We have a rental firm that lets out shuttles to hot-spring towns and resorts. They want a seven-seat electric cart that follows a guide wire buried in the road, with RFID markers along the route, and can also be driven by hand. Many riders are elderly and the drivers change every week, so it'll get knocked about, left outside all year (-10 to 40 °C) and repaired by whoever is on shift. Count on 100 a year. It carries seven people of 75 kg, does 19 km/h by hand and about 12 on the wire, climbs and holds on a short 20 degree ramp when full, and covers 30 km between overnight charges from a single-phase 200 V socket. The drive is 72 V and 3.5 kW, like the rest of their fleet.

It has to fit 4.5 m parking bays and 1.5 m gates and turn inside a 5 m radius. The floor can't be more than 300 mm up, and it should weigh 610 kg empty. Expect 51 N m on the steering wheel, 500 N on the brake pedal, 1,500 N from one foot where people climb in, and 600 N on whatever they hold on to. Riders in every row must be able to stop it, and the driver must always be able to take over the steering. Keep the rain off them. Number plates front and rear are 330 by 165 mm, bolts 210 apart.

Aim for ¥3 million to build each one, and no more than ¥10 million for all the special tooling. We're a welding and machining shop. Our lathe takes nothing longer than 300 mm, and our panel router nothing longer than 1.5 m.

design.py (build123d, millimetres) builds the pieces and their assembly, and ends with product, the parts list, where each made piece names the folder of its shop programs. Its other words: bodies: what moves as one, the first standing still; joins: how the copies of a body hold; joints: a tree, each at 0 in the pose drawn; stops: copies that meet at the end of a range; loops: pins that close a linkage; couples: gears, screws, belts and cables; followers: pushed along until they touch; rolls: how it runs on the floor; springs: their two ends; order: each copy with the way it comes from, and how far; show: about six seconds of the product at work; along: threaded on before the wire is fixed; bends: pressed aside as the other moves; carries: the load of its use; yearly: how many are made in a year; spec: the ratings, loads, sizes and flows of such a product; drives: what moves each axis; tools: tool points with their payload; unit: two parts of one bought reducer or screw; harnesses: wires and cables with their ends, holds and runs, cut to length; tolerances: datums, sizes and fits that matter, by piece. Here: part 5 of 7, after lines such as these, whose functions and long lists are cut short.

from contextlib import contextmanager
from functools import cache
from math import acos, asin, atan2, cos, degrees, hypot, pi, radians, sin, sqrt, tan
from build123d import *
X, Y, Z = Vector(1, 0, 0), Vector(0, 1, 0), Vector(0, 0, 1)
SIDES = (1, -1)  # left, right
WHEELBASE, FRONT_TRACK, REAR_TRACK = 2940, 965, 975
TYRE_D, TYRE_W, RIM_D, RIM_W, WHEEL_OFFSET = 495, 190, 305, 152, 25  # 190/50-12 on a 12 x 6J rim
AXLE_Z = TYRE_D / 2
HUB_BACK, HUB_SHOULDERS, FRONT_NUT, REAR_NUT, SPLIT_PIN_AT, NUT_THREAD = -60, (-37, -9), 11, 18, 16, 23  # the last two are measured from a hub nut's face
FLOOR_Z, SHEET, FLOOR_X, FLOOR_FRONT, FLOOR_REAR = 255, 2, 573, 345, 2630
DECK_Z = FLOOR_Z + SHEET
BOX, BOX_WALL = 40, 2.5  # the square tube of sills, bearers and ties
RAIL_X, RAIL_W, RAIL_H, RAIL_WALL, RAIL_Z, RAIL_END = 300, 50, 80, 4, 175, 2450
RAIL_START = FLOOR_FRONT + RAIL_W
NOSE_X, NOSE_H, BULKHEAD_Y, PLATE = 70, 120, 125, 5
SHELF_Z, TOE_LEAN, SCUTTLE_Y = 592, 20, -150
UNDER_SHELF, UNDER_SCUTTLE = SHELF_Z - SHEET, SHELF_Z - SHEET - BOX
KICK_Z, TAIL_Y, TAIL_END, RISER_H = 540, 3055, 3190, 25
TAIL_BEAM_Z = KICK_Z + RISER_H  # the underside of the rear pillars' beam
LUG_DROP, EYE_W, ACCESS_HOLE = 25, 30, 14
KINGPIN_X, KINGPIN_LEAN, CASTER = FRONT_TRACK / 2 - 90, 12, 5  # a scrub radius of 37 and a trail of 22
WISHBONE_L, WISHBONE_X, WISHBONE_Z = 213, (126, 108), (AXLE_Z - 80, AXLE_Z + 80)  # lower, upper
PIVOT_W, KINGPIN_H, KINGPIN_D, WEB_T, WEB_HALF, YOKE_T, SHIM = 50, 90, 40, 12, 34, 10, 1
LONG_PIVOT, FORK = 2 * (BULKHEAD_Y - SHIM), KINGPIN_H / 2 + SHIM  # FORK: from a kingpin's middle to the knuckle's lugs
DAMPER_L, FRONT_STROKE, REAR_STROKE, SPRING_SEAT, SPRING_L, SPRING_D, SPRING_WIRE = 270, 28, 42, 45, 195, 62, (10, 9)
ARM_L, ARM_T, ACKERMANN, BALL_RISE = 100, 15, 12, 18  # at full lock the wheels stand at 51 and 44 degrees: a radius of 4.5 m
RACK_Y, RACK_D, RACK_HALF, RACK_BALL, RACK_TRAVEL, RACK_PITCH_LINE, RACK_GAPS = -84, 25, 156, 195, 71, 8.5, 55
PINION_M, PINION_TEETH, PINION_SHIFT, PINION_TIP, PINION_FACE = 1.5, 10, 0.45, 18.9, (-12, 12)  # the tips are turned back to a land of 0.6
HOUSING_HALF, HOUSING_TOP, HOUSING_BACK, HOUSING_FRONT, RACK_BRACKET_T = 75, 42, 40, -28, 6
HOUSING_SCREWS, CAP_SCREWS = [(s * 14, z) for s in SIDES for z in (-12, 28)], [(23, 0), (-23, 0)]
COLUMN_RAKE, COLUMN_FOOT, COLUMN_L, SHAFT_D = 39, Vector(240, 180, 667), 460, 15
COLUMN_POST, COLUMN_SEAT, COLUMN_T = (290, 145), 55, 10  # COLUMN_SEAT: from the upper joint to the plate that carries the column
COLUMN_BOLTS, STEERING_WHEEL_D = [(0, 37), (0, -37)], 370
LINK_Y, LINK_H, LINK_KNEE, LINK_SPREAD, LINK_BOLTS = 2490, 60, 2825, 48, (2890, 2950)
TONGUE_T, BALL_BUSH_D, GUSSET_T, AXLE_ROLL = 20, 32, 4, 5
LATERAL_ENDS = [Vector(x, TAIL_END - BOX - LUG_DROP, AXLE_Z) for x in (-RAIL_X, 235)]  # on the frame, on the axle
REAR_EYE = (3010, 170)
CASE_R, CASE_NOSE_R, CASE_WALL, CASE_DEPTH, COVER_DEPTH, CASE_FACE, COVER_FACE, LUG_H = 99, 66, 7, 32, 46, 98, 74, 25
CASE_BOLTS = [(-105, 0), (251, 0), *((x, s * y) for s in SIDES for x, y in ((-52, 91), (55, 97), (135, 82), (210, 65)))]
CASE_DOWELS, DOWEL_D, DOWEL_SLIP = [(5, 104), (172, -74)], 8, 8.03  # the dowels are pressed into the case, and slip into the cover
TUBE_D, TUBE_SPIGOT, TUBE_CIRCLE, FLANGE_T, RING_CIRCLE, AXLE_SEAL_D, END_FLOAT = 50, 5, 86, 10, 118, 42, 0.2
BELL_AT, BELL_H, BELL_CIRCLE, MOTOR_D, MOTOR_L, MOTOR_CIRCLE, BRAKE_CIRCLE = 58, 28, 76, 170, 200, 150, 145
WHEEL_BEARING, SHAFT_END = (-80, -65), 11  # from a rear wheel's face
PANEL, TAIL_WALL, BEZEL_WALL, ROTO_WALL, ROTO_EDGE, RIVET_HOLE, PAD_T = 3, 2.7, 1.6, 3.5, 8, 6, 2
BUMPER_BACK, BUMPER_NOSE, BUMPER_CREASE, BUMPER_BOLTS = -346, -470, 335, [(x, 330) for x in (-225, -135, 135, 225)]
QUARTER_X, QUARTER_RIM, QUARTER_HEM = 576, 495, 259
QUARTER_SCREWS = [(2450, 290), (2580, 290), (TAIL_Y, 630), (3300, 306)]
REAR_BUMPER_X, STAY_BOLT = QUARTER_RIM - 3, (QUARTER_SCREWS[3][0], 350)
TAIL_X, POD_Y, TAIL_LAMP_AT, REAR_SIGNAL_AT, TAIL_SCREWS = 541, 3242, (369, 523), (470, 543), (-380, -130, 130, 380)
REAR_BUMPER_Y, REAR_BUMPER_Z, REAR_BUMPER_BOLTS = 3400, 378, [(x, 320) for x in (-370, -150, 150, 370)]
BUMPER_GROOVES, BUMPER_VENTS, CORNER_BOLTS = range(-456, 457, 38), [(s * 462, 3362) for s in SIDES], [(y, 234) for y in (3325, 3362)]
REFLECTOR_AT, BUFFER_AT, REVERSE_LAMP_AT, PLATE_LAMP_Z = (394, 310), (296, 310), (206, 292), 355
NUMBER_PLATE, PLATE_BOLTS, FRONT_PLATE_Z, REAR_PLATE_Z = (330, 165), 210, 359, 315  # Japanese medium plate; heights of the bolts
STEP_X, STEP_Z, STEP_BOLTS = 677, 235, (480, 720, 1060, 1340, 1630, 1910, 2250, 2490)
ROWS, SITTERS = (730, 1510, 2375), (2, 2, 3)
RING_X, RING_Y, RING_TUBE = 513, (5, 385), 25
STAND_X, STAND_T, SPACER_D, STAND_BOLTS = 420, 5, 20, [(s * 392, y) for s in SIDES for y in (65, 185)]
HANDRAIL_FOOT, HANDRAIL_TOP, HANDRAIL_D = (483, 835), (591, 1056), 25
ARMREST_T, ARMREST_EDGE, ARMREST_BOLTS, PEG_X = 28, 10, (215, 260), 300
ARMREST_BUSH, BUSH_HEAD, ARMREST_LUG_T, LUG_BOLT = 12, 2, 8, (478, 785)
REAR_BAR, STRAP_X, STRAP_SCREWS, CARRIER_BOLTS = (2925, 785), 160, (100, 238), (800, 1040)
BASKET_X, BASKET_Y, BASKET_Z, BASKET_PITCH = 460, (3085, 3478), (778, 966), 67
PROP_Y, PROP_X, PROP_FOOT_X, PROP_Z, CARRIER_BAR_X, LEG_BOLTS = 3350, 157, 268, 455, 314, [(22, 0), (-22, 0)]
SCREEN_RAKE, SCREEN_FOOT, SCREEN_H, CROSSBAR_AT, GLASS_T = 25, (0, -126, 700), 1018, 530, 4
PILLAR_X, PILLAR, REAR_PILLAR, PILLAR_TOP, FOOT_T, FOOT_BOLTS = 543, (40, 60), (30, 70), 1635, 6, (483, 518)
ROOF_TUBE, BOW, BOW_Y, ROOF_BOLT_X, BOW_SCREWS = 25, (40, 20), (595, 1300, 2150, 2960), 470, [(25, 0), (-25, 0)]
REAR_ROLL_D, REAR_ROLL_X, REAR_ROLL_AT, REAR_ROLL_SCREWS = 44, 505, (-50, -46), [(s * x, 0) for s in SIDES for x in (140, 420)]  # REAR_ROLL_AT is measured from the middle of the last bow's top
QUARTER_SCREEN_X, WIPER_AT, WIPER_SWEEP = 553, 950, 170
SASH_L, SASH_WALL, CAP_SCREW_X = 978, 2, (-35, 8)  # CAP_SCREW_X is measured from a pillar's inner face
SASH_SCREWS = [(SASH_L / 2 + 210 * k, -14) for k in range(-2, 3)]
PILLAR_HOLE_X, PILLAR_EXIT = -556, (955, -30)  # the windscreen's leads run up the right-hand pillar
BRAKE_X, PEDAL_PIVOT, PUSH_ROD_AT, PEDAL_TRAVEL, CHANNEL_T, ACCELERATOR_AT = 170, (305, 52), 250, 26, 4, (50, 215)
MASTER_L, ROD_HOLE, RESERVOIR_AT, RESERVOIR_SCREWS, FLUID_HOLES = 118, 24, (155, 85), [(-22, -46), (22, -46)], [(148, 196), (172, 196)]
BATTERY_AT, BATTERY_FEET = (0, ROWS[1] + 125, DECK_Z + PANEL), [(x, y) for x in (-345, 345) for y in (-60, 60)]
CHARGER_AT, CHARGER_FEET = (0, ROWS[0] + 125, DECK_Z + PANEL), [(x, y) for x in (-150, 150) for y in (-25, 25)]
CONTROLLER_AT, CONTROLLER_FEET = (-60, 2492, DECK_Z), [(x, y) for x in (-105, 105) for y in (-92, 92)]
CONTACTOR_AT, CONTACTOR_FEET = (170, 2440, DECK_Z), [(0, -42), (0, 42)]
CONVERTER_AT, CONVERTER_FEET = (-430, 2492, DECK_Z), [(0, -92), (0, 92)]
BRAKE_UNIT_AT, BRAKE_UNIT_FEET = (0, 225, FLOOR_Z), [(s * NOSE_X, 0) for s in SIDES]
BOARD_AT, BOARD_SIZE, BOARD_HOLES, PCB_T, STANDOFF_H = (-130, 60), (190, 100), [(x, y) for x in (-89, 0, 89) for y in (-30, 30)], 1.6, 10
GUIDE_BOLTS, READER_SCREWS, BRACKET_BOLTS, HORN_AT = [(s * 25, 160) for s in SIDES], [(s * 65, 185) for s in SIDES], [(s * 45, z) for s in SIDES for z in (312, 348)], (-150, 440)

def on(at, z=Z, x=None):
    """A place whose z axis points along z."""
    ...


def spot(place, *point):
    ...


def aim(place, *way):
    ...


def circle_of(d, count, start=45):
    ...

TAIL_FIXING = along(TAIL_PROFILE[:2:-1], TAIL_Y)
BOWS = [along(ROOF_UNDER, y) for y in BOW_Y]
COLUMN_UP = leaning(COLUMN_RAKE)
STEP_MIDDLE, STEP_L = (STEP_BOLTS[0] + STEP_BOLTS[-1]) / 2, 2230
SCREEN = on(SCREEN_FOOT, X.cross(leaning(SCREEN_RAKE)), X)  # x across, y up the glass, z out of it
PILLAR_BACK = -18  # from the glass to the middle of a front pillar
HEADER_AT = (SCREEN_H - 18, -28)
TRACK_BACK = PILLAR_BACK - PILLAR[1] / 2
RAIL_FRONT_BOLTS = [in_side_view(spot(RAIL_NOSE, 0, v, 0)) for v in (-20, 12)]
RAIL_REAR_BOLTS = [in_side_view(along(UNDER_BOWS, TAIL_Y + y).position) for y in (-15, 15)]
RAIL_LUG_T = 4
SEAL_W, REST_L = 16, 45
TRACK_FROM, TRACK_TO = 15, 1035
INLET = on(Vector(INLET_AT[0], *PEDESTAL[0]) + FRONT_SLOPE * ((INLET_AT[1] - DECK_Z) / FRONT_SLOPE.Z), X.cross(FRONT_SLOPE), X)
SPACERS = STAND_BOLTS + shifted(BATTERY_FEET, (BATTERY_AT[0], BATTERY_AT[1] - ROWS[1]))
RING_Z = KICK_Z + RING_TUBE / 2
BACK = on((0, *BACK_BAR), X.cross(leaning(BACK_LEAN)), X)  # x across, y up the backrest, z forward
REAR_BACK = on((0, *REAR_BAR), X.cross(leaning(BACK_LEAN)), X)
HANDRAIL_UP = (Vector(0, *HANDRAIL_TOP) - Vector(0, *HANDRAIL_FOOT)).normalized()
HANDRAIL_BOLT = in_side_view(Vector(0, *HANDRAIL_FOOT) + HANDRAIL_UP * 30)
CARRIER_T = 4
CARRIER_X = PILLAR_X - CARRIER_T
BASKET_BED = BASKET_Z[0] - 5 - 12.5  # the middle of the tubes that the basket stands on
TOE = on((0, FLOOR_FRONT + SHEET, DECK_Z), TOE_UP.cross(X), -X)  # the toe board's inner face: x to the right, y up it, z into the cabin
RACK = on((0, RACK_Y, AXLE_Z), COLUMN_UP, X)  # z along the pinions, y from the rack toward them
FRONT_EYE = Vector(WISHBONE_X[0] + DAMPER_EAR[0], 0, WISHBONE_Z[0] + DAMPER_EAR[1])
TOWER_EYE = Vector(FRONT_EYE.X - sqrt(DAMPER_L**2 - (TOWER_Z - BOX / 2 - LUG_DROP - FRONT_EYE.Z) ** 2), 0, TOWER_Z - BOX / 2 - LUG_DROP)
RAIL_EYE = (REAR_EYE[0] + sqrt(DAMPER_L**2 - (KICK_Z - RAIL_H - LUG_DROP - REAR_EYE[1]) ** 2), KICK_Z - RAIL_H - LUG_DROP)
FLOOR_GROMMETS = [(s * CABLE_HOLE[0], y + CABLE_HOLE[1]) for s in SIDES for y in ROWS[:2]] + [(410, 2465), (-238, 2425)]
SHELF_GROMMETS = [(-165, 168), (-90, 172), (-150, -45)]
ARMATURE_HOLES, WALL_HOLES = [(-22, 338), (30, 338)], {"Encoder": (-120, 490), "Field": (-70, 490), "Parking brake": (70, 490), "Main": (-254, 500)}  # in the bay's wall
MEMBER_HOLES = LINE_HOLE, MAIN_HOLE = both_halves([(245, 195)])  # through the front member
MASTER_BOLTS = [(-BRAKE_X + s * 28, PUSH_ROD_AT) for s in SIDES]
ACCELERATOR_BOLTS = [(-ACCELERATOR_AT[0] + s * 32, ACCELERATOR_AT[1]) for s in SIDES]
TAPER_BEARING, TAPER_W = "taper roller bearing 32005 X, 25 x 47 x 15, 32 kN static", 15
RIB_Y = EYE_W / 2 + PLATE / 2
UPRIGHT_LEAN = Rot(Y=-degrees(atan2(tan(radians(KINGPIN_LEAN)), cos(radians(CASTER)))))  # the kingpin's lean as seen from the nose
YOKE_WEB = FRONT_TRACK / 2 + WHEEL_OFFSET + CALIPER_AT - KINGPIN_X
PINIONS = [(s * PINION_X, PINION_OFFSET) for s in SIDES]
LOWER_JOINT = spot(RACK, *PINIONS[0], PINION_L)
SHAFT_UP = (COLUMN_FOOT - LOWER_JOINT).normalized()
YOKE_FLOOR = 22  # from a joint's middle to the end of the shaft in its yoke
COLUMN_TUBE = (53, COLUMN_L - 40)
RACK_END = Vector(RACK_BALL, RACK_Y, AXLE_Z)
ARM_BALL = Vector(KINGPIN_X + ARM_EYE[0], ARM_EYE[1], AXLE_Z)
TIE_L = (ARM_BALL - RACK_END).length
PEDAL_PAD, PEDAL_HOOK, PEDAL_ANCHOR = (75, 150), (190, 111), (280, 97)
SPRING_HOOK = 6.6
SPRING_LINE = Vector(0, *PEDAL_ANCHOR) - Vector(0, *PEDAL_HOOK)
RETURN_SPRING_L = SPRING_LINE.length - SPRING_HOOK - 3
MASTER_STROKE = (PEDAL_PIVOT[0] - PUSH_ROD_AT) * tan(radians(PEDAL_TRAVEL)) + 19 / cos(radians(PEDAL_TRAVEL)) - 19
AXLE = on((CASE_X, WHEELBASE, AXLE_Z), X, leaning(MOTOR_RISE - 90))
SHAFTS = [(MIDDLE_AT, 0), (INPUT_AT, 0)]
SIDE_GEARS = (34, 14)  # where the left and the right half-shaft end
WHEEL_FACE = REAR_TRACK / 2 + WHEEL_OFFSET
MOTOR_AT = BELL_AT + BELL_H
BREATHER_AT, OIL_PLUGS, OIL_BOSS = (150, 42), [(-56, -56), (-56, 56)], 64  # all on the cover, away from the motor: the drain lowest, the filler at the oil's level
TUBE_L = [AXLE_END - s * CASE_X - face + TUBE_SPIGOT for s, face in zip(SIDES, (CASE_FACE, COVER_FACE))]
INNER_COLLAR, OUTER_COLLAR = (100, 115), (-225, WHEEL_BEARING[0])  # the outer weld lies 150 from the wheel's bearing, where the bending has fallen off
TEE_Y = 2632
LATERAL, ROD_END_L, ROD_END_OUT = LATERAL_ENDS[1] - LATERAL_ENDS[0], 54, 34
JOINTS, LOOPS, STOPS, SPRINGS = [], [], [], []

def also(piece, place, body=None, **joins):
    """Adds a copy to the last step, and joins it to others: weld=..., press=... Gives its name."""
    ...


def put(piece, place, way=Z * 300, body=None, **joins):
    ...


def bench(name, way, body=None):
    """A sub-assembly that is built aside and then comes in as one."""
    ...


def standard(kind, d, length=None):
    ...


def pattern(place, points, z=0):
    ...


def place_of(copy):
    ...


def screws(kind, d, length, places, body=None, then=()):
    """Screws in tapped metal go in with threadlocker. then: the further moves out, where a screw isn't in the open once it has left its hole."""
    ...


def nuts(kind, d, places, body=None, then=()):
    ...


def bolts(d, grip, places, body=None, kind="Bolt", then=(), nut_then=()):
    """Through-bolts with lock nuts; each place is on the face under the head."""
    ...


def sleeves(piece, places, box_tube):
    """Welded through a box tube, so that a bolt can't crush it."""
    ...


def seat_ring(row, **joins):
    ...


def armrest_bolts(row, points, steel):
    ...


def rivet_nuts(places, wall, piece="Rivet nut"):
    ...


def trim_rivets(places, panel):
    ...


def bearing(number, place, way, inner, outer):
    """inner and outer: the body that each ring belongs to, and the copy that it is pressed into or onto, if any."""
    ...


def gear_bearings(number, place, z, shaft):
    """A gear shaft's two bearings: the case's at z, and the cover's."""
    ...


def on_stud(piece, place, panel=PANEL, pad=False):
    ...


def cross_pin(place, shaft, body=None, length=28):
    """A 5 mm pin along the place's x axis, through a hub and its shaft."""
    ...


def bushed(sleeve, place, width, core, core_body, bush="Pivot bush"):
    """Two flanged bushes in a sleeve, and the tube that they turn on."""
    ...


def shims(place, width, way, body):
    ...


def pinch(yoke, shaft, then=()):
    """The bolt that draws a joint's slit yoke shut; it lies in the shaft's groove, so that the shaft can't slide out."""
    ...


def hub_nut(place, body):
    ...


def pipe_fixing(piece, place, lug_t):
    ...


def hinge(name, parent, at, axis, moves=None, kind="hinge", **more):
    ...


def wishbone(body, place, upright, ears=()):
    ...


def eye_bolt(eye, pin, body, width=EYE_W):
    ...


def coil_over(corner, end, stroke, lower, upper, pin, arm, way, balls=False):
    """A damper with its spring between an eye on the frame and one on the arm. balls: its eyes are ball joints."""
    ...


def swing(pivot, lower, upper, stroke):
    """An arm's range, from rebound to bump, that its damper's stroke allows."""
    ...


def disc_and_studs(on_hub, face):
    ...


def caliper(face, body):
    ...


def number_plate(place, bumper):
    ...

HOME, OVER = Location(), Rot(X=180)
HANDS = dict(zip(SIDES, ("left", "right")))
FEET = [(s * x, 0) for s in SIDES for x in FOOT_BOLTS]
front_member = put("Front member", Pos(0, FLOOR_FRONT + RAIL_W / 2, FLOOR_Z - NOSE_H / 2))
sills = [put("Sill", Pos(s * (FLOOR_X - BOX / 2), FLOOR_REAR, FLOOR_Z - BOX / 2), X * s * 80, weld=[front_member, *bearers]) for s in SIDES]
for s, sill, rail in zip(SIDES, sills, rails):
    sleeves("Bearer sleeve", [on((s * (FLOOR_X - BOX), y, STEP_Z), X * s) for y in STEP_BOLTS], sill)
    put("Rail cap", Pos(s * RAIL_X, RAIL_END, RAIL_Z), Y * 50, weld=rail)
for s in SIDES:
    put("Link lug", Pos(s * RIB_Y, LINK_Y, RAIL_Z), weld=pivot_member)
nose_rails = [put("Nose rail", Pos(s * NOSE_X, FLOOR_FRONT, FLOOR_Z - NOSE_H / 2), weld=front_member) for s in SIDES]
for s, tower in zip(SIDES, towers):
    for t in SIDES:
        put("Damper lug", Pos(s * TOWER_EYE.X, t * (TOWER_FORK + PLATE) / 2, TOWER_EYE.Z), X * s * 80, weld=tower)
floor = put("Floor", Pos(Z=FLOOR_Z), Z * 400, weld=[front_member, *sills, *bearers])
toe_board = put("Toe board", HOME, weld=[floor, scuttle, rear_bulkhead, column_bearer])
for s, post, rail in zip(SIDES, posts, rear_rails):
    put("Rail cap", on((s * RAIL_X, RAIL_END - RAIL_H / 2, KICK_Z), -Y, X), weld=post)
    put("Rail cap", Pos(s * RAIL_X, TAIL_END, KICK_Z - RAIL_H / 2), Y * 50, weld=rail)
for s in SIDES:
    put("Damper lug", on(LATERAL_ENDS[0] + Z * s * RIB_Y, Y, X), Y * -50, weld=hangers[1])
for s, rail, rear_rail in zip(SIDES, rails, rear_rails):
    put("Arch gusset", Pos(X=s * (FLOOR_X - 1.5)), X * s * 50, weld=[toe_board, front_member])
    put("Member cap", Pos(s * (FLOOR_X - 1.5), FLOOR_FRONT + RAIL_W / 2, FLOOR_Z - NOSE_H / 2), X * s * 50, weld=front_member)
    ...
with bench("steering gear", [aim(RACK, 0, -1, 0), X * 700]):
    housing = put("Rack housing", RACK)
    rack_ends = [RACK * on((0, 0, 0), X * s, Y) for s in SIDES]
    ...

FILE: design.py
screws("Bolt", 8, 20, [RACK * on((x, HOUSING_BACK + RACK_BRACKET_T, z), Y) for x, z in HOUSING_SCREWS])

# Front corners
STEERING_LOCK = degrees(RACK_TRAVEL / (PINION_M * PINION_TEETH / 2))
hinge("steering", "frame", spot(RACK, *PINIONS[1]), COLUMN_UP, range=[-STEERING_LOCK, STEERING_LOCK])
hinge("pinion", "frame", LOWER_JOINT, COLUMN_UP)
hinge("rack", "frame", RACK.position, X, kind="slide", range=[-RACK_TRAVEL, RACK_TRAVEL])
WHEELS = {}
for s, hand in HANDS.items():
    out, turn = X * s, Rot(Z=90 - 90 * s)
    arm, upper_arm, upright, knuckle, wheel, tie = (f"{hand} {name}" for name in ("wishbone", "upper wishbone", "upright", "kingpin", "front wheel", "tie rod"))
    lower, upper = (Vector(s * x, 0, z) for x, z in zip(WISHBONE_X, WISHBONE_Z))
    eye, tower_eye, socket_at, ball_at = (Vector(s * v.X, v.Y, v.Z) for v in (FRONT_EYE, TOWER_EYE, RACK_END, ARM_BALL))
    centre, rod, travel = Pos(s * KINGPIN_X, 0, AXLE_Z), on(socket_at, ball_at - socket_at), swing(lower, eye, tower_eye, FRONT_STROKE)
    raked = centre * Rot(X=-CASTER) * turn
    kingpin = raked * Rot(Y=-KINGPIN_LEAN)
    face = WHEELS[wheel] = on((s * (FRONT_TRACK / 2 + WHEEL_OFFSET), 0, AXLE_Z), out, Y)
    wishbone(upper_arm, Pos(upper) * turn, upright)
    pair = coil_over(f"front {hand}", "Front", FRONT_STROKE, eye, tower_eye, -Y, arm, (eye - tower_eye) * 1.3)
    wishbone(arm, Pos(lower) * turn, upright, ears=SIDES)
    eye_bolt(eye, -Y, arm)
    socket = put("Tie rod socket", on(socket_at, out), out * 300, "rack")
    also("Tie rod", rod, tie)
    cuff = RACK.position + out * (HOUSING_HALF + 5)
    put("Rack bellows", on(cuff, spot(rod, 0, 0, 52) - cuff) * Pos(Z=-5), aim(rod) * 400, press=rack_bushes[s < 0])  # held by its clips
    put(standard("Thin nut", 12), rod * Pos(Z=TIE_L - 58), aim(rod) * 40, tie)
    put("Tie rod end", on(ball_at, Z, aim(rod)), aim(rod) * 40, tie)
    also("Ball stud", Pos(ball_at), knuckle)
    with bench(f"{hand} front corner", [Z * -32.5, out * 300], upright):
        boss = put("Kingpin boss", kingpin * Pos(Z=3 - KINGPIN_H / 2))
        put("Upright", centre * turn * UPRIGHT_LEAN, out * -50, weld=boss)
        bushed(boss, kingpin, KINGPIN_H, "Kingpin", knuckle, "Kingpin bush")
        with bench(f"{hand} knuckle", aim(kingpin, 150, 0, 0), knuckle):
            yoke = put("Knuckle web", centre * Pos(out * (YOKE_WEB - WEB_T / 2)))
            put("Spindle", face, out * 50, weld=yoke)
            for lug in ("Knuckle lug", "Upper knuckle lug"):
                put(lug, kingpin, out * -50, weld=yoke)
            put("Steering arm", centre * Pos(Z=-BALL_RISE - ARM_T / 2) * Rot(Y=90 - 90 * s), Y * -50, weld=yoke)
            put("Front caliper bracket", face, out * 150, weld=yoke)
            put("Hose post", raked, out * 50, weld=yoke)
        shims(kingpin, KINGPIN_H, aim(kingpin, 0, 100 * s, 0), knuckle)
        bolts(12, 2 * (FORK + YOKE_T), [kingpin * OVER * Pos(Z=FORK + YOKE_T)], knuckle, nut_then=[Y * 200])
        with bench(f"{hand} front hub", out * 150, wheel):  # packed with grease; the nut sets the bearings' play
            front_hub = put("Front hub", face)
            for seat in (face * Pos(Z=HUB_SHOULDERS[0]) * OVER, face * Pos(Z=HUB_SHOULDERS[1])):
                put("Bearing cup", seat, aim(seat) * 40, press=front_hub)
                also("Bearing cone", seat, knuckle)
            put("Hub seal", face * Pos(Z=HUB_BACK), out * -40, press=front_hub)
            disc_and_studs(front_hub, face)
        put("Spindle washer", face * Pos(Z=HUB_SHOULDERS[1] + TAPER_W), out * 40, knuckle)
        hub_nut(face * Pos(Z=FRONT_NUT), knuckle)
        put("Grease cap", face, out * 50, wheel, press=front_hub)
        caliper(face, knuckle)
    bolts(12, PIVOT_W + 2 * PLATE, [on(pivot + out * WISHBONE_L - Y * (PIVOT_W / 2 + PLATE), -Y) for pivot in (lower, upper)], upright)
    nuts("Lock nut", 12, [Pos(ball_at) * Pos(Z=-BALL_RISE - ARM_T) * OVER], knuckle)
    hinge(arm, "frame", lower, Y * -s, range=travel)
    hinge(upper_arm, "frame", upper, Y * -s)
    hinge(upright, arm, lower + out * WISHBONE_L, Y)
    hinge(knuckle, upright, kingpin.position, aim(kingpin))
    hinge(wheel, knuckle, face.position, X)
    hinge(tie, "rack", socket_at, aim(rod), kind="ball")
    LOOPS += [{"between": [upper_arm, upright], "at": upper + out * WISHBONE_L, "axis": Y}, {"between": [tie, knuckle], "at": ball_at, "type": "ball"}]
    STOPS += [{"joint": arm, "at": end, "between": pair} for end in travel]
    STOPS.append({"joint": "steering", "at": -s * STEERING_LOCK, "between": [socket, rack_bushes[s < 0]]})

# Steering column
COLUMN = on(COLUMN_FOOT, COLUMN_UP, X)
CROSS_ARM = SHAFT_UP.cross(X).normalized()
SHAFT = on(LOWER_JOINT, SHAFT_UP, CROSS_ARM)
with bench("steering shaft", [COLUMN_UP * 32, SHAFT_UP * 100, Vector(-25, -20, 0), SHAFT_UP * 500], "steering shaft"):
    shaft = put("Steering shaft", SHAFT * Pos(Z=YOKE_FLOOR))
    for at, way, cross, body in ((LOWER_JOINT, -1, "lower cross", "pinion"), (COLUMN_FOOT, 1, "upper cross", "steering wheel")):
        yoke = put("Joint yoke", on(at, SHAFT_UP * -way, CROSS_ARM), SHAFT_UP * way * 60)
        also("Joint cross", on(at, X.cross(CROSS_ARM), X), cross)
        also("Joint yoke", on(at, COLUMN_UP * way, X), body)
        pinch(yoke, shaft)
pinch("Joint yoke-2", "Steering pinion-1", [Y * 45, X * 115, Z * -400])
put("Shaft gaiter", Pos(Z=SHELF_Z), "opened", glue=toe_board)
with bench("steering column", COLUMN_UP * 300):
    column = put("Column tube", COLUMN * Pos(Z=COLUMN_TUBE[0]))
    seat = put("Column plate", COLUMN * Pos(Z=COLUMN_SEAT), COLUMN_UP * -60, weld=column)
    post = put("Column post", Pos(*COLUMN_POST), Z * -60, weld=seat)
    put("Column base", Pos(*COLUMN_POST, SHELF_Z), Z * -60, weld=post)
    for end in (COLUMN * Pos(Z=COLUMN_TUBE[0]) * OVER, COLUMN * Pos(Z=COLUMN_TUBE[1])):
        put("Column bush", end, aim(end) * 25, press=column)
    column_shaft = put("Column shaft", COLUMN * Pos(Z=YOKE_FLOOR), COLUMN_UP * 450, "steering wheel")
bolts(10, BOX + SHEET + COLUMN_T, pattern(Pos(*COLUMN_POST, UNDER_SCUTTLE) * OVER, COLUMN_BOLTS))
pinch("Joint yoke-4", column_shaft)
hinge("lower cross", "pinion", LOWER_JOINT, X)
hinge("steering shaft", "lower cross", LOWER_JOINT, CROSS_ARM)
hinge("steering wheel", "frame", COLUMN_FOOT, COLUMN_UP)
hinge("upper cross", "steering wheel", COLUMN_FOOT, X)
LOOPS += [{"between": ["steering shaft", "upper cross"], "at": COLUMN_FOOT + CROSS_ARM * trunnion, "axis": CROSS_ARM} for trunnion in (17.5, -17.5)]

# Pedals
PEDAL, MASTER_AT, THROTTLE = (TOE * Pos(-x, *rest) for x, *rest in ((BRAKE_X, 0), (BRAKE_X, PUSH_ROD_AT, -CHANNEL_T), ACCELERATOR_AT))
put("Master cylinder", MASTER_AT, {"turn": {"at": spot(MASTER_AT, 0, -17, -SHEET), "axis": X, "angle": 30}, "path": [aim(TOE, 0, -16.5, -30.5), aim(TOE, 0, -87, -6), Z * -450]})
also("Master piston", MASTER_AT, "brake piston")
screws("Cap screw", 6, 16, pattern(TOE, MASTER_BOLTS))
with bench("brake pedal", aim(TOE) * 200, "brake pedal"):
    pedal = put("Brake pedal", PEDAL)
    pad = put("Pedal plate", PEDAL * Pos(0, *PEDAL_PAD), aim(TOE) * 30, weld=pedal)
    put("Pedal rubber", PEDAL * Pos(0, *PEDAL_PAD) * Pos(Z=4), aim(TOE) * 30, glue=pad)
    put("Pedal sleeve", on(spot(PEDAL, 4.5, *PEDAL_PIVOT), X), X * 30, "frame")
bolts(8, 14 + PLATE, [on(spot(PEDAL, 7 + PLATE / 2, *PEDAL_PIVOT), -X)])
cross_pin(PEDAL * Pos(0, *PEDAL_ANCHOR), ["Pedal lug-1", "Pedal lug-2"], length=20)
place = PEDAL * on((0, *PEDAL_HOOK), SPRING_LINE) * Pos(Z=SPRING_HOOK)
SPRINGS.append({"copy": put("Return spring", place, aim(TOE) * 100), "from": ["brake pedal", place.position], "to": ["frame", spot(place, 0, 0, RETURN_SPRING_L)]})
STOPS.append({"joint": "brake pedal", "at": 0, "between": [pedal, toe_board]})
put("Fluid reservoir", Pos(*RESERVOIR_AT, SHELF_Z))
screws("Tapping screw", 4.8, 13, pattern(Pos(*RESERVOIR_AT, SHELF_Z), RESERVOIR_SCREWS, 3))
put("Accelerator base", THROTTLE, aim(TOE) * 200)
also("Accelerator pedal", THROTTLE, "accelerator")
bolts(6, 5 + SHEET, pattern(TOE, ACCELERATOR_BOLTS, 5), kind="Cap screw")
hinge("brake pedal", "frame", spot(PEDAL, 0, *PEDAL_PIVOT), -X, range=[0, PEDAL_TRAVEL], holds_by="hand")  # a foot, against the return spring
hinge("brake piston", "frame", MASTER_AT.position, -aim(TOE), kind="slide", range=[0, MASTER_STROKE])
hinge("accelerator", "frame", spot(THROTTLE, 0, 0, 32), -X, range=[0, 15], holds_by="hand")  # a foot, against the module's own spring

# Rear axle. Liquid gasket seals the case's joint. The bearings are pressed onto their shafts, and slide into their seats with END_FLOAT to spare
PIVOT = Pos(0, LINK_Y, RAIL_Z) * Rot(Z=90)
with bench("rear axle", [Y * 10, Z * -600], "rear axle"):
    case = put("Gear case", AXLE)
    middle, motor = pattern(AXLE, SHAFTS)
    for place in pattern(AXLE, CASE_DOWELS, -10):
        put(standard("Dowel", DOWEL_D, 20), place, X * -40, press=case)
    with bench("gear shafts", X * -200, "middle shaft"):  # all three go in together, in mesh
        middle_shaft = put("Middle shaft", middle)
        put("Parallel key", middle, aim(middle, 30, 0, 0), press=middle_shaft)
        put("Middle gear", middle, X * -60, press=middle_shaft)
        gear_bearings("NJ204", middle, CASE_DEPTH, middle_shaft)
        with bench("input shaft", aim(AXLE, 80, 0, 0), "input shaft"):
            gear_bearings(6204, motor, CASE_DEPTH, put("Input shaft", motor))
        with bench("differential", aim(AXLE, -80, 0, 0), "drive"):
            carrier = put("Differential", AXLE)
            for s, at in zip(SIDES, SIDE_GEARS):
                also(f"{HANDS[s].capitalize()} side gear", on(spot(AXLE, 0, 0, at), X * s, Y), f"{HANDS[s]} rear wheel")
            put("Final gear", AXLE, X * -100)
            screws("Cap screw", 8, 25, pattern(AXLE, circle_of(RING_CIRCLE, 6, 0), 24))
            gear_bearings(6007, AXLE, 70, carrier)
    COVER = AXLE * OVER
    lid = put("Gear cover", COVER, X * -200)
    screws("Cap screw", 6, 40, [place * OVER for place in pattern(AXLE, CASE_BOLTS, -LUG_H)])
    put("Breather", COVER * Pos(*BREATHER_AT, COVER_DEPTH + CASE_WALL), X * -100)
    for place in pattern(COVER, OIL_PLUGS, OIL_BOSS):
        put("Oil plug", place, X * -100)
    put("Input seal", motor * Pos(Z=BELL_AT - 4) * OVER, X * 100, press=case)
    for (s, hand), size, case_face, tube_l, at in zip(HANDS.items(), ("Long", "Short"), (CASE_FACE, COVER_FACE), TUBE_L, SIDE_GEARS):
        out, wheel = X * s, f"{hand} rear wheel"
        root = AXLE * Rot(X=90 - 90 * s) * Pos(Z=case_face)
        face = WHEELS[wheel] = on((s * WHEEL_FACE, WHEELBASE, AXLE_Z), out, Y)
        put("Axle seal", root * Pos(Z=-TUBE_SPIGOT - 0.8) * OVER, out * 50, press=case if s > 0 else lid)
        with bench(f"{hand} axle tube", out * 100):
            axle_tube = put(f"{size} axle tube", root * Pos(Z=-TUBE_SPIGOT))
            put("Tube flange", root, out * -50, weld=axle_tube)
            for t in (-1, 1):
                put("Axle cheek", Pos(X=s * (RAIL_X + t * RIB_Y)), out * 200, weld=axle_tube)
            end = put("Bearing housing", face, out * 50, weld=axle_tube)
            put("Rear caliper bracket", face, out * 50, weld=end)
            if s > 0:
                lateral_arm = put("Lateral arm", Pos(LATERAL_ENDS[1].X, WHEELBASE, AXLE_Z), Y * 50, weld=axle_tube)
                for t in SIDES:
                    put("Damper lug", on(LATERAL_ENDS[1] + Z * t * RIB_Y, -Y, X), Y * 50, weld=lateral_arm)
        screws("Bolt", 10, 25, pattern(root, circle_of(TUBE_CIRCLE, 4), FLANGE_T))
        inboard = on(spot(AXLE, 0, 0, at), out, Y)
        with bench(f"{hand} half-shaft", out * 700, wheel):
            between = put(f"{size} half shaft", inboard * Pos(Z=INNER_COLLAR[1]))
            put("Inner stub", inboard, out * -40, weld=between)
            half = put("Outer stub", face, out * 40, weld=between)
            bearing(6205, face * Pos(Z=WHEEL_BEARING[0]), out * 150, [wheel, half], ["rear axle", end])
        put("Circlip", face * Pos(Z=WHEEL_BEARING[1]), out * 150)
        with bench(f"{hand} rear hub", out * 150, wheel):
            disc_and_studs(put("Rear hub", face), face)
        put("Hub washer", face * Pos(Z=12), out * 40, wheel)
        hub_nut(face * Pos(Z=REAR_NUT), wheel)
        caliper(face, "rear axle")
    put("Motor bell", motor * Pos(Z=BELL_AT), X * 100)
    screws("Cap screw", 8, 20, pattern(motor, circle_of(BELL_CIRCLE, 4), BELL_AT + 10))
    MOTOR_FACE = motor * Pos(Z=MOTOR_AT)
    put("Motor", MOTOR_FACE, X * 100)
    also("Motor armature", MOTOR_FACE, "motor")
    screws("Cap screw", 8, 30, pattern(MOTOR_FACE, circle_of(MOTOR_CIRCLE, 4), 15))
    put("Parking brake", MOTOR_FACE * Pos(Z=MOTOR_L), X * 100)
    also("Parking brake rotor", MOTOR_FACE * Pos(Z=MOTOR_L), "motor")
    screws("Cap screw", 8, 70, pattern(MOTOR_FACE, circle_of(BRAKE_CIRCLE, 3, 0), MOTOR_L + 58))
    with bench("swing arm", Z * -250):
        tongue = put("Pivot tongue", on(PIVOT.position, X, Y))
        links = [put("Trailing link", Pos(Z=RAIL_Z) * Rot(Y=90 - 90 * s), X * s * 50, weld=tongue) for s in SIDES]
        for s, link in zip(SIDES, links):
            sleeves("Link sleeve", [on((s * RAIL_X - EYE_W / 2, y, RAIL_Z), X) for y in LINK_BOLTS], link)
            put("Link gusset", Pos(Z=RAIL_Z + s * LINK_H / 2) * Rot(Y=90 - 90 * s), Z * s * 50, weld=[tongue, *links])
        put("Ball bush shell", PIVOT, X * 50, press=tongue)
        also("Ball bush ball", PIVOT, "frame")
        TEE = Pos(0, TEE_Y, RAIL_Z + LINK_H / 2 + GUSSET_T) * Rot(Z=90)
        pipe_fixing("Brake tee", TEE, 4)
    bolts(12, EYE_W + 2 * PLATE, [on((s * (RAIL_X - EYE_W / 2 - PLATE), y, RAIL_Z), X * -s) for s in SIDES for y in LINK_BOLTS])
eye_bolt(PIVOT.position, X, "frame")
# Bump and rebound. The lateral rod skews the axle a little, so that one damper ends its stroke early
travel = [-swing(PIVOT.position, Vector(0, *REAR_EYE), Vector(0, *RAIL_EYE), REAR_STROKE - early)[end] for end, early in ((1, 0.4), (0, 0.15))]
hinge("rear axle", "frame", PIVOT.position, Z, kind="ball", range={"lean": travel, "tilt": [-AXLE_ROLL, AXLE_ROLL]})
hinge("lateral rod", "frame", LATERAL_ENDS[0], LATERAL.normalized(), kind="ball")
LOOPS.append({"between": ["lateral rod", "rear axle"], "at": LATERAL_ENDS[1], "type": "ball"})
for body, place in (("drive", AXLE), ("middle shaft", middle), ("input shaft", motor), ("motor", motor)):
    hinge(body, "rear axle", place.position, X)
for s, hand in HANDS.items():
    hinge(f"{hand} rear wheel", "rear axle", WHEELS[f"{hand} rear wheel"].position, X)
    pair = coil_over(f"rear {hand}", "Rear", REAR_STROKE, Vector(s * RAIL_X, *REAR_EYE), Vector(s * RAIL_X, *RAIL_EYE), X * -s, "rear axle", [Y * 38, X * s * 60, Z * -400], balls=True)
    eye_bolt(Vector(s * RAIL_X, *REAR_EYE), X * -s, "rear axle")
    STOPS.append({"joint": "rear axle.lean", "at": travel[s < 0], "between": pair})
with bench("lateral rod", [X * -42, Y * -34, Z * -400], "lateral rod"):
    rod_ends = [on(at, LATERAL * s, Y) for s, at in zip(SIDES, LATERAL_ENDS)]
    put("Lateral rod", rod_ends[0] * Pos(Z=ROD_END_OUT))
    for k, (place, fork) in enumerate(zip(rod_ends, ("frame", "rear axle")), 1):
        with bench(f"rod end {k}", aim(place) * -40):
            put("Rod end", place)
            also("Rod end ball", on(place.position, X, Y), fork)
            put(standard("Thin nut", 12), place * Pos(Z=ROD_END_OUT - 6), aim(place) * 40)
for at, fork in zip(LATERAL_ENDS, ("frame", "rear axle")):
    eye_bolt(at, Z, fork)

# Floor, pedestals and the units under the seats
mat = put("Floor mat", Pos(Z=DECK_Z), "opened", glue=floor)  # unrolled in place
for s, sill in zip(SIDES, sills):
    put("Sill plug", on((s * (FLOOR_X - BOX / 2), FLOOR_REAR, FLOOR_Z - BOX / 2), Y, X), [Y * 20, X * s * 100], press=sill)
    put("Mat strip", Pos(s * 490, 866, DECK_Z + 3), X * s * 200, glue=mat)
for piece, points, z in (("Grommet", FLOOR_GROMMETS, DECK_Z), ("Wall grommet", SHELF_GROMMETS[::2], SHELF_Z), ("Pillar grommet", [SHELF_GROMMETS[1], *FLUID_HOLES], SHELF_Z)):
    for place in pattern(HOME, points, z):
        put(piece, place, Z * 100)
for piece, points in (("Grommet", ARMATURE_HOLES), ("Wall grommet", WALL_HOLES.values())):
    for x, z in points:
        put(piece, on((x, FLOOR_REAR - SHEET, z), -Y), [Y * -30, Z * 300])
for x, z in MEMBER_HOLES:
    for y, out in ((FLOOR_FRONT, -Y), (RAIL_START, Y)):
        put("Member grommet", on((x, y, z), out), [out * 20, Z * -200])
put("Pillar grommet", Pos(PILLAR_HOLE_X, SCUTTLE_Y, UNDER_SCUTTLE) * OVER, Z * -100)

for row, unit, at, feet, d, under in zip(ROWS, ("Charger", "Battery"), (CHARGER_AT, BATTERY_AT), (CHARGER_FEET, BATTERY_FEET), (6, 8), (0, BOX)):
    seat = Pos(Y=row)
    put("Pedestal", seat, Z * 400)
    for place in pattern(seat, SPACERS if unit == "Battery" else STAND_BOLTS, DECK_Z):
        put("Floor spacer", place, Z * 400)
    put(unit, Pos(at), Z * 400)
    bolts(d, 5 + PANEL + SHEET + under, pattern(Pos(at), feet, 5))
    with bench(f"seat frame {ROWS.index(row) + 1}", Z * 400):
        frame = seat_ring(row)
        for s, hand in HANDS.items():
            cross_tie = put("Seat tie", Pos(s * (STAND_X + STAND_T - RING_TUBE / 2), row, RING_Z), Z * 50, weld=frame)
            put(f"{hand.capitalize()} seat stand", seat, Z * -50, weld=[frame, cross_tie])
        foot = put("Post foot", seat, Y * 50, weld=frame)
        post = put("Seat post", seat, Y * 50, weld=foot)
        bar = put("Back bar", seat * BACK, weld=post)
        rail = put("Handrail", seat, HANDRAIL_UP * 300, weld=bar)
    bolts(8, STAND_T + PANEL + SHEET + BOX, pattern(seat, STAND_BOLTS, DECK_Z + PANEL + STAND_T))
    put("Rail grip", seat * on((-440, *HANDRAIL_TOP), X), "wound", glue=rail)
    station = seat * BACK * on((0, 20, 0), Y, X)
    put("Stop box", station, aim(BACK) * 200)
    also("Stop button", station)
    screws("Cap screw", 6, 50, pattern(station * Pos(Z=-40) * OVER, [(26, 0), (-26, 0)]))
MAINS = Pos(Y=ROWS[0]) * INLET
put("Charging inlet", MAINS, aim(INLET) * 100)
put("Inlet nut", MAINS * Pos(Z=-PANEL) * OVER, [aim(INLET) * -45, Z * 300])
put("Blanking grommet", Pos(Y=ROWS[1]) * INLET, aim(INLET) * 100)
for unit, at, feet in (("Traction controller", CONTROLLER_AT, CONTROLLER_FEET), ("Contactor", CONTACTOR_AT, CONTACTOR_FEET), ("Converter", CONVERTER_AT, CONVERTER_FEET)):
    put(unit, Pos(at), [Vector(20, 28, 100), Z * 400])
    for foot in pattern(Pos(at), feet, 8):
        over_pivot = abs(foot.position.X) < 60 or foot.position.Y < RAIL_END and abs(foot.position.X) < RAIL_X
        bolts(6, 8 + SHEET, [foot], then=[Z * 80, Vector(0, 25, 100), Z * 200], nut_then=[Y * 110, Z * -300] * over_pivot)

# Controls and sensors in the nose
for rail, place in zip(nose_rails, pattern(Pos(BRAKE_UNIT_AT), BRAKE_UNIT_FEET)):
    rivet_nuts([place], rail)
put("Brake actuator", Pos(BRAKE_UNIT_AT), X * -700)
screws("Bolt", 6, 16, pattern(Pos(BRAKE_UNIT_AT), BRAKE_UNIT_FEET, 6))
NOSE = on((0, -BULKHEAD_Y - PLATE, 0), -Y, X)
put("Guide sensor", Pos(NOSE.position), Y * -200)
screws("Cap screw", 6, 45, pattern(NOSE, GUIDE_BOLTS, 40))
on_stud("Horn", NOSE * Pos(*HORN_AT), PLATE)
fixings = rivet_nuts([on((x, RAIL_START, z), Y) for x, z in READER_SCREWS], front_member)
put("Marker reader", Pos(Y=RAIL_START), Z * -150)
screws("Bolt", 6, 16, [place * Pos(Z=5) for place in fixings])
BOARD = Pos(*BOARD_AT, SHELF_Z - SHEET + STANDOFF_H)
for place in pattern(BOARD, BOARD_HOLES, -STANDOFF_H):
    put(standard("Standoff", 3, STANDOFF_H), place, Z * -15, press=toe_board)
put("Control board", BOARD)
screws("Pan screw", 3, 6, pattern(BOARD, BOARD_HOLES, PCB_T))

# Windscreen frame with its glass and wiper
HEADER, WIPER_SPINDLE = SCREEN * Pos(0, *HEADER_AT), SCREEN * Pos(Y=WIPER_AT)
with bench("windscreen", Y * -600):
    header = put("Header", HEADER)
    pillars = [put(f"{hand.capitalize()} front pillar", Pos(X=s * (PILLAR_X + PILLAR[0] / 2)), X * s * 50, weld=header) for s, hand in HANDS.items()]
    for s, pillar in zip(SIDES, pillars):
        put("Front pillar foot", Pos(s * PILLAR_X, SCUTTLE_Y, SHELF_Z) * Rot(Z=90 - 90 * s), Z * -50, weld=pillar)
        put("Rail lug", Pos(X=s * (PILLAR_X + RAIL_LUG_T / 2)), Y * 50, weld=pillar)
        put("Glass rest", SCREEN * Pos(X=s * (PILLAR_X - REST_L / 2)), X * s * -50, weld=pillar)
    put("Pillar grommet", on(spot(SCREEN, -PILLAR_X, *PILLAR_EXIT), X), X * 30)
    with bench("glazing", aim(SCREEN) * 100):
        crossbar = put("Crossbar", SCREEN * Pos(Y=CROSSBAR_AT))
        panes = [put(name, SCREEN, aim(SCREEN, 0, way, 0), glue=crossbar) for name, way in (("Lower pane", -50), ("Upper pane", 50))]
        foot = put("Scuttle seal", SCREEN, aim(SCREEN, 0, -50, 0), glue=panes[0])
        put("Screen clip", SCREEN * Pos(Z=6), aim(SCREEN) * 50, glue=foot)
        put("Top seal", SCREEN * Pos(Y=SCREEN_H) * Rot(Z=180), aim(SCREEN, 0, 50, 0), glue=panes[1])
        for s in SIDES:
            seal = put("Side seal", SCREEN * Pos(s * (PILLAR_X - SASH_WALL), SCREEN_H / 2) * Rot(Z=90 * s), X * s * 50, glue=panes)
            put("Side sash", SCREEN * Pos(s * PILLAR_X, SASH_L / 2) * Rot(Z=90 * s), X * s * 50, glue=seal)
    for s, hand in HANDS.items():
        screws("Tapping screw", 4.8, 13, [SCREEN * on((s * (PILLAR_X - SASH_WALL), *at), X * -s) for at in SASH_SCREWS])
        place = SCREEN * Pos(s * PILLAR_X, CROSSBAR_AT)
        put(f"{hand.capitalize()} crossbar cap", place, aim(SCREEN) * 50)
        screws("Tapping screw", 4.8, 22, pattern(place, [(s * x, 0) for x in CAP_SCREW_X], PILLAR_BACK + PILLAR[1] / 2 + 5))
    put("Wiper motor", WIPER_SPINDLE, aim(SCREEN) * -120)
    spindle = also("Wiper spindle", WIPER_SPINDLE, "wiper")
    screws("Button screw", 6, 12, [HEADER * on((s * 40, 2 - BOX / 2, 0), Y) for s in SIDES], then=[aim(HEADER, 0, BOX, 0)])
    put("Wiper arm", WIPER_SPINDLE, aim(SCREEN) * 50, "wiper", press=spindle)  # drawn onto a taper by a nut
    for s, pillar in zip(SIDES, pillars):
        track = put("Curtain track", SCREEN * on((s * QUARTER_SCREEN_X, (TRACK_FROM + TRACK_TO) / 2, TRACK_BACK), -X, Y), aim(SCREEN) * -50, glue=pillar)
hinge("wiper", "frame", WIPER_SPINDLE.position, -aim(SCREEN), range=[0, WIPER_SWEEP])
bolts(10, FOOT_T + SHEET + BOX, pattern(Pos(Y=SCUTTLE_Y), FEET, SHELF_Z + FOOT_T))
for s, hand in HANDS.items():
    with bench(f"{hand} rear pillar", Z * 100):
        pillar = put("Rear pillar", Pos(s * (PILLAR_X + REAR_PILLAR[0] / 2), TAIL_Y))
        sleeves("Pillar sleeve", [on((s * PILLAR_X, y, z), X * s) for y, z in RAIL_REAR_BOLTS + [(TAIL_Y, z) for z in CARRIER_BOLTS]], pillar)
        put("Rear pillar foot", Pos(s * PILLAR_X, TAIL_Y, TAIL_BEAM_Z + BOX) * Rot(Z=90 - 90 * s), Z * -50, weld=pillar)
bolts(10, FOOT_T + BOX, pattern(Pos(Y=TAIL_Y), FEET, TAIL_BEAM_Z + BOX + FOOT_T))

# Armrests
for row in ROWS:
    for s in SIDES:
        put("Armrest" if row != ROWS[2] else "Rear armrest", Pos(s * (RING_X + ARMREST_T / 2), row), X * s * 200)
    armrest_bolts(row, [(y, RING_Z) for y in ARMREST_BOLTS] + [HANDRAIL_BOLT] * (row != ROWS[2]), RING_TUBE)

# Bumpers, rear body and steps
for place in (HOME, Pos(Z=2 * BUMPER_BOLTS[0][1]) * Rot(Y=180)):
    put("Bumper bracket", place, Y * -300)
bolts(10, 2 * PLATE, pattern(NOSE, BRACKET_BOLTS, PLATE), nut_then=[Z * 100, X * -700])
fixings = [on((x, BUMPER_BACK, z), Y) for x, z in BUMPER_BOLTS]
with bench("front bumper", Y * -300):
    bumper = put("Front bumper", HOME)
    rivet_nuts(fixings, bumper)
    number_plate(on((0, BUMPER_NOSE, FRONT_PLATE_Z), -Y, X), bumper)
screws("Bolt", 6, 16, [place * Pos(Z=PLATE) for place in fixings])
fixings = [on((x, TAIL_END + PLATE, z), -Y) for x, z in REAR_BUMPER_BOLTS]
PROP_BOLTS = [Pos(s * PROP_FOOT_X + x, PROP_Y, REAR_BUMPER_Z) for s in SIDES for x in (-30, 30)]
with bench("rear bumper", Y * 300):
    bumper, tail = put("Rear bumper", HOME), on((0, REAR_BUMPER_Y, 0), Y, -X)
    rivet_nuts(fixings + PROP_BOLTS, bumper)
    for piece, (x, z) in (("Buffer", BUFFER_AT), ("Reflector", REFLECTOR_AT)):
        for place in rivet_nuts(pattern(tail, [(x, z), (-x, z)]), bumper):
            put(piece, place, Y * 30)
    number_plate(tail * Pos(Y=REAR_PLATE_Z), bumper)
    for s, place in zip(SIDES, rivet_nuts([on((s * REAR_BUMPER_X, *STAY_BOLT), X * s) for s in SIDES], bumper)):
        put("Panel stay", Pos(s * REAR_BUMPER_X, STAY_BOLT[0]) * Rot(Z=-90 * s), X * s * 50)
        screws("Bolt", 6, 12, [place * Pos(Z=SHEET)])
        corner = rivet_nuts([on((s * REAR_BUMPER_X, y, z), X * s) for y, z in CORNER_BOLTS], bumper)
        put("Bumper corner", on((s * REAR_BUMPER_X, *CORNER_BOLTS[0]), X * s, Y), X * s * 100)
        screws("Button screw", 6, 20, [hole * Pos(Z=6) for hole in corner], then=[X * s * 80])
    trim_rivets(pattern(HOME, BUMPER_VENTS, REAR_BUMPER_Z), bumper)
screws("Bolt", 6, 16, [place * Pos(Z=PLATE) for place in fixings])
with bench("tail cowl", Y * 600):
    put("Tail cowl", HOME)
    for s in SIDES:
        for piece, (x, z) in (("Tail lamp", TAIL_LAMP_AT), ("Rear signal", REAR_SIGNAL_AT)):
            on_stud(piece, on((s * x, POD_Y, z), Y), TAIL_WALL, pad=piece == "Tail lamp")
screws("Tapping screw", 4.8, 13, pattern(TAIL_FIXING, [(x, 0) for x in TAIL_SCREWS]))
for s, hand in HANDS.items():
    put(f"{hand.capitalize()} quarter panel", HOME, X * s * 200)
    screws("Tapping screw", 4.8, 13, [on((s * QUARTER_X, y, z), X * s) for y, z in QUARTER_SCREWS])
    place = Pos(s * FLOOR_X, STEP_MIDDLE, STEP_Z) * Rot(Z=90 - 90 * s)
    with bench(f"{hand} step", X * s * 100):
        step = put("Side step", place)
        for t in SIDES:
            put("Step cap", place * on((0, t * STEP_L / 2, 0), Y * t, X), Y * (s * t * 40), glue=step)
    screws("Cap screw", 8, 50, [on((s * (FLOOR_X - BOX), y, STEP_Z), X * -s) for y in STEP_BOLTS])

# Luggage carrier
with bench("luggage carrier", [Z * 60, Y * 800]):
    cheeks = [put("Carrier cheek", Pos(X=CARRIER_X + CARRIER_T / 2))]
    tubes = [put(piece, place, X * -50, weld=cheeks) for piece, place in (("Backrest bar", REAR_BACK), ("Carrier tube", Pos(0, 3125, BASKET_BED)))]
    cheeks.append(put("Carrier cheek", Pos(X=-CARRIER_X - CARRIER_T / 2), X * -50, weld=tubes))
    for s in SIDES:
        put("Backrest strap", REAR_BACK * Pos(s * STRAP_X, 0, 12.5), Y * -80, weld=tubes[0])
        put("Armrest lug", Pos(X=s * (RING_X - ARMREST_LUG_T / 2)), Y * -80, weld=tubes[0])
    ribs = [put("Basket rib", Pos(X=BASKET_PITCH * (k - 5.5)), weld=tubes[1]) for k in range(12)]
    basket_rings = [put("Basket ring", Pos(Z=z), weld=ribs) for z in (BASKET_Z[0] + 20, BASKET_Z[1])]
    for k in range(5):
        put("Basket runner", Pos(Y=sum(BASKET_Y) / 2 + BASKET_PITCH * (k - 2)), weld=basket_rings)
    for cheek, hand in zip(cheeks, HANDS.values()):
        put(f"{hand.capitalize()} basket stay", HOME, weld=[cheek, basket_rings[1]])
    bar = put("Carrier bar", Pos(0, PROP_Y, BASKET_BED), Z * -50, weld=ribs[1:-1:3])
    props = [put("Carrier post", Pos(s * PROP_X, PROP_Y, PROP_Z + 12.5), Z * -50, weld=bar) for s in SIDES]
    sill = put("Carrier sill", Pos(0, PROP_Y, PROP_Z), Z * -50, weld=props)
    for s, prop in zip(SIDES, props):
        put("Post gusset", Pos(s * (PROP_X - 12.5), PROP_Y, PROP_Z + 12.5) * Rot(Z=90 + 90 * s), Y * 50, weld=[prop, sill])
        place, back = Pos(s * PROP_FOOT_X, PROP_Y, REAR_BUMPER_Z), on((s * PROP_FOOT_X, PROP_Y + 12.5, PROP_Z), Y, -X)
        leg = put("Carrier leg", place * Pos(Z=CARRIER_T), Z * -50)
        put("Carrier foot", place, Z * -50, weld=leg)
        put("Leg plate", back, Y * 50, weld=leg)
        bolts(6, SHEET + 25, pattern(back, LEG_BOLTS, SHEET))
        for end in (bar, sill):
            put("Carrier plug", place_of(end) * on(X * s * CARRIER_BAR_X, X * s, Y), X * s * 30, press=end)
bolts(8, REAR_PILLAR[0] + CARRIER_T, [on((s * (PILLAR_X + REAR_PILLAR[0]), TAIL_Y, z), X * s) for s in SIDES for z in CARRIER_BOLTS], kind="Button screw")
screws("Bolt", 6, 16, [place * Pos(Z=CARRIER_T) for place in PROP_BOLTS])
armrest_bolts(ROWS[2], [LUG_BOLT], ARMREST_LUG_T)

# Roof frame
with bench("roof frame", Z * 300):
    rail = put("Roof rail", Pos(X=PILLAR_X - ROOF_TUBE / 2))
    bows = [put("Roof bow", place * Pos(Z=-BOW[1] / 2), Z * 50, weld=rail) for place in BOWS]
    put("Roof rail", Pos(X=ROOF_TUBE / 2 - PILLAR_X), X * -80, weld=bows)
    for bow, place in zip(bows, BOWS):
        for s in SIDES:
            put("Bow plug", place * on((s * PILLAR_X, 0, -BOW[1] / 2), X * s, Y), X * s * 30, press=bow)
    for piece, place in (("Inside mirror", BOWS[0]), ("High stop lamp", BOWS[-1])):
        put(piece, place * Pos(Z=-BOW[1]), Z * -80)
        screws("Tapping screw", 4.8, 13, pattern(place * OVER, BOW_SCREWS, BOW[1] + 4))
    put("Rear curtain", BOWS[-1], aim(BOWS[-1], 0, -80, 0))
    screws("Tapping screw", 4.8, 13, [BOWS[-1] * on((x, -BOW[0] / 2 - 2, -BOW[1] / 2), -Y, X) for x, _ in REAR_ROLL_SCREWS])
for s in SIDES:
    for points, width in ((RAIL_FRONT_BOLTS, RAIL_LUG_T), (RAIL_REAR_BOLTS, REAR_PILLAR[0])):
        bolts(8, width + ROOF_TUBE, [on((s * (PILLAR_X + width), y, z), X * s) for y, z in points], kind="Button screw")


# ---------------------------------------------------------------- wiring and brake lines

# 72 V   battery (175 A slow fuse, service disconnect) > contactor > traction controller > armature, 57 A, 350 A for seconds, on cable for 200 A: Traction, Link, Armature
#        the controller's field (8 A) and 24 V parking brake (2 A) outputs, its encoder and temperature inputs: Field, Parking brake, Encoder
# 200 V  inlet > charger: Mains. Its earth reaches the frame through the charger's stud: Earth
# 84 V   charger > battery's charging socket (15 A fuse), 12 A: Charge
# 72 V   battery's auxiliary socket (10 A fuse) > converter; the key (2 A fuse) switches it and the traction controller on: Main
# 12 V   converter > steering actuator (15 A fuse) 10 A, 20 A for seconds; brake pressure unit (10 A fuse) 8 A; control board (10 A fuse) 6.5 A, 12 A for seconds: Main
# +12N   board, 5 A fuse: front lamps.  +12L, 5 A: other lamps.  +12H, 5 A: horn, wiper.  +12F, 4 A: panel, camera, sensors, stop circuit.  +5V: accelerator
# Stop   +12F > driver's stop button > inlet's cord switch > both passengers' buttons > STOP_OK, which feeds the contactor's coil and the controller's interlock.
#        Any of the four cuts traction; the pressure unit brakes all four wheels, and the controller lets the parking brake close once the cart stands.
# Steer  STOP_A, behind the driver's stop button > delay relay on the board, which holds for 3 s after STOP_OK is lost > steering actuator's clutch and power stage.
#        So the driver's button frees the steering wheel at once, and the others once the cart has stopped.
# CAN    one twisted pair, 250 kbit/s: camera (120 ohms) > board > steering > brakes > marker reader > battery > traction controller (120 ohms); the panel hangs on a short stub

HARNESSES, POWER_STUDS, LUG_T = [], [], 2
BEHIND_PLUG = {"Superseal": 20, "Deutsch": 26, "ring": 11, "fitting": 0, "spade": 14, "lead": 0, "screw": 0}
THIN, HEAVY = "0.5 mm2 ", "50 mm2 orange silicone"
WIRES = {  # net: size and colour, amps
    "B+": (HEAVY, 57), "B-": (HEAVY, 57), "B+SW": (HEAVY, 57), "A1": (HEAVY, 57), "A2": (HEAVY, 57),
    "PE": ("2.5 mm2 green-yellow", 0), "CHG+": ("AWG14 orange", 12), "CHG-": ("AWG14 black", 12), "AUX+": ("1.5 mm2 orange", 7), "AUX-": ("1.5 mm2 black", 7),
    "+12V": ("AWG16 red", 6.5), "0V": ("AWG16 black", 6.5), "+12S": ("AWG14 red", 10), "0VS": ("AWG14 black", 10), "+12B": ("AWG16 red", 8), "0VB": ("AWG16 black", 8),
    "F1": ("1.5 mm2 orange flex", 8), "F2": ("1.5 mm2 black flex", 8), "PARK+": (THIN + "red flex", 2), "PARK-": (THIN + "black flex", 2),
    "+12N": (THIN + "red", 3), "+12L": (THIN + "red", 2), "+12H": (THIN + "red", 3), "+12F": (THIN + "red", 1), "GND": (THIN + "black", 1), "HEAD": (THIN + "blue", 2.5), "HORN": (THIN + "pink", 3),
    "WIPER": (THIN + "violet", 1.7), "LEFT": (THIN + "brown", 0.3), "RIGHT": (THIN + "grey", 0.3),
    "STOP": (THIN + "pink", 0.8), "STEER": (THIN + "violet", 0.7), "COIL": (THIN + "blue", 0.7), **{f"STOP_{link}": (THIN + "violet", 1.4) for link in ("A", "B", "C", "OK")},
}
SIGNAL = (THIN + "white", 0.1)
CABLES = {  # kind: diameter, amps, and the colour of each net's core
    "2x0.5 twisted pair, 120 ohms": (5, 0.05, {"CANH": "yellow", "CANL": "green"}),
    "6x0.34 screened cable": (6.5, 0.05, {"ENC+": "brown", "ENC-": "white", "ENC_A": "green", "ENC_B": "yellow", "TEMP": "grey", "SCREEN": "black"}),
    "4x0.34 screened cable": (5.7, 0.02, {"TORQUE+": "brown", "TORQUE-": "white", "TORQUE_A": "green", "TORQUE_B": "yellow"}),
    "3x1.5 mains cable": (7.1, 6, {"L": "brown", "N": "blue", "EARTH": "green-yellow"}),
}
BRAKE_HOSE, FLUID_HOSE, BRAKE_PIPE, PIPE_BEND = ("braided PTFE brake hose", 6.4), ("EPDM brake fluid hose 9x5", 9), ("steel brake pipe 4.75", 4.75), 20
SOCKETS = {  # on the control board: x, y, nets from pin 1 on; a ' marks a net's second wire
    "J1": (-60, 38, "+12V GND CANH CANL KEY_A KEY_B +12F COIL STOP_OK GND STOP_A STEER"),
    "J2": (-20, 40, "+12L HEAD STOP LEFT RIGHT REVERSE +12L' STOP'"),
    "J3": (40, 40, "+5V GND THROTTLE BRAKE GND' -"),
    "J4": (-20, -40, "+12N HEAD LEFT RIGHT"),
    "J5": (20, -40, "+12H HORN +12F GND GUIDE_L GUIDE_C GUIDE_R - - -"),
    "J6": (62, -40, "+12F GND CANH CANL KEY_A KEY_B +12L LEFT RIGHT +12L' +12F' STOP_A"),
    "J7": (-62, -40, "+12H WIPER +12F GND CANH CANL GND' - - - - - - -"),
}


def plug(copy, family, place, nets="", **more):
    """An end whose plug leaves along the place's z axis."""
    by = f"{family} {len(nets.split())}" if family in ("Superseal", "Deutsch") else family
    return {"on": copy, "by": by, "at": place.position, "out": aim(place), "row": aim(place, 1, 0, 0), **more}, place * Pos(Z=BEHIND_PLUG[family.split()[0]]), nets.split()


def stud_plug(copy, nets):
    return plug(copy, "Superseal", place_of(copy) * Pos(Z=-12) * OVER, nets, fitted_in_place=True)


def splice(at, way, nets):
    return {"by": "splice", "at": Vector(at), "along": way}, on(at, way), nets.split()


def ring(copy, at, out, net, stud=Z):
    POWER_STUDS.append((copy, on(at, stud, out)))
    return plug(copy, "ring M8", on(at, out, stud), net)


def port(copy, at, out):
    return plug(copy, "fitting", on(at, out))


def board_plug(ref, nets=None, **more):
    x, y, on_board = SOCKETS[ref]
    return {"board": "Control board-1", "ref": ref, **more}, BOARD * Pos(x, y, 25 if ref == "J1" else 19), (nets or on_board).split()


def tie(copy, at, way):
    return {"tie": copy, "at": Vector(at), "along": Vector(way)}
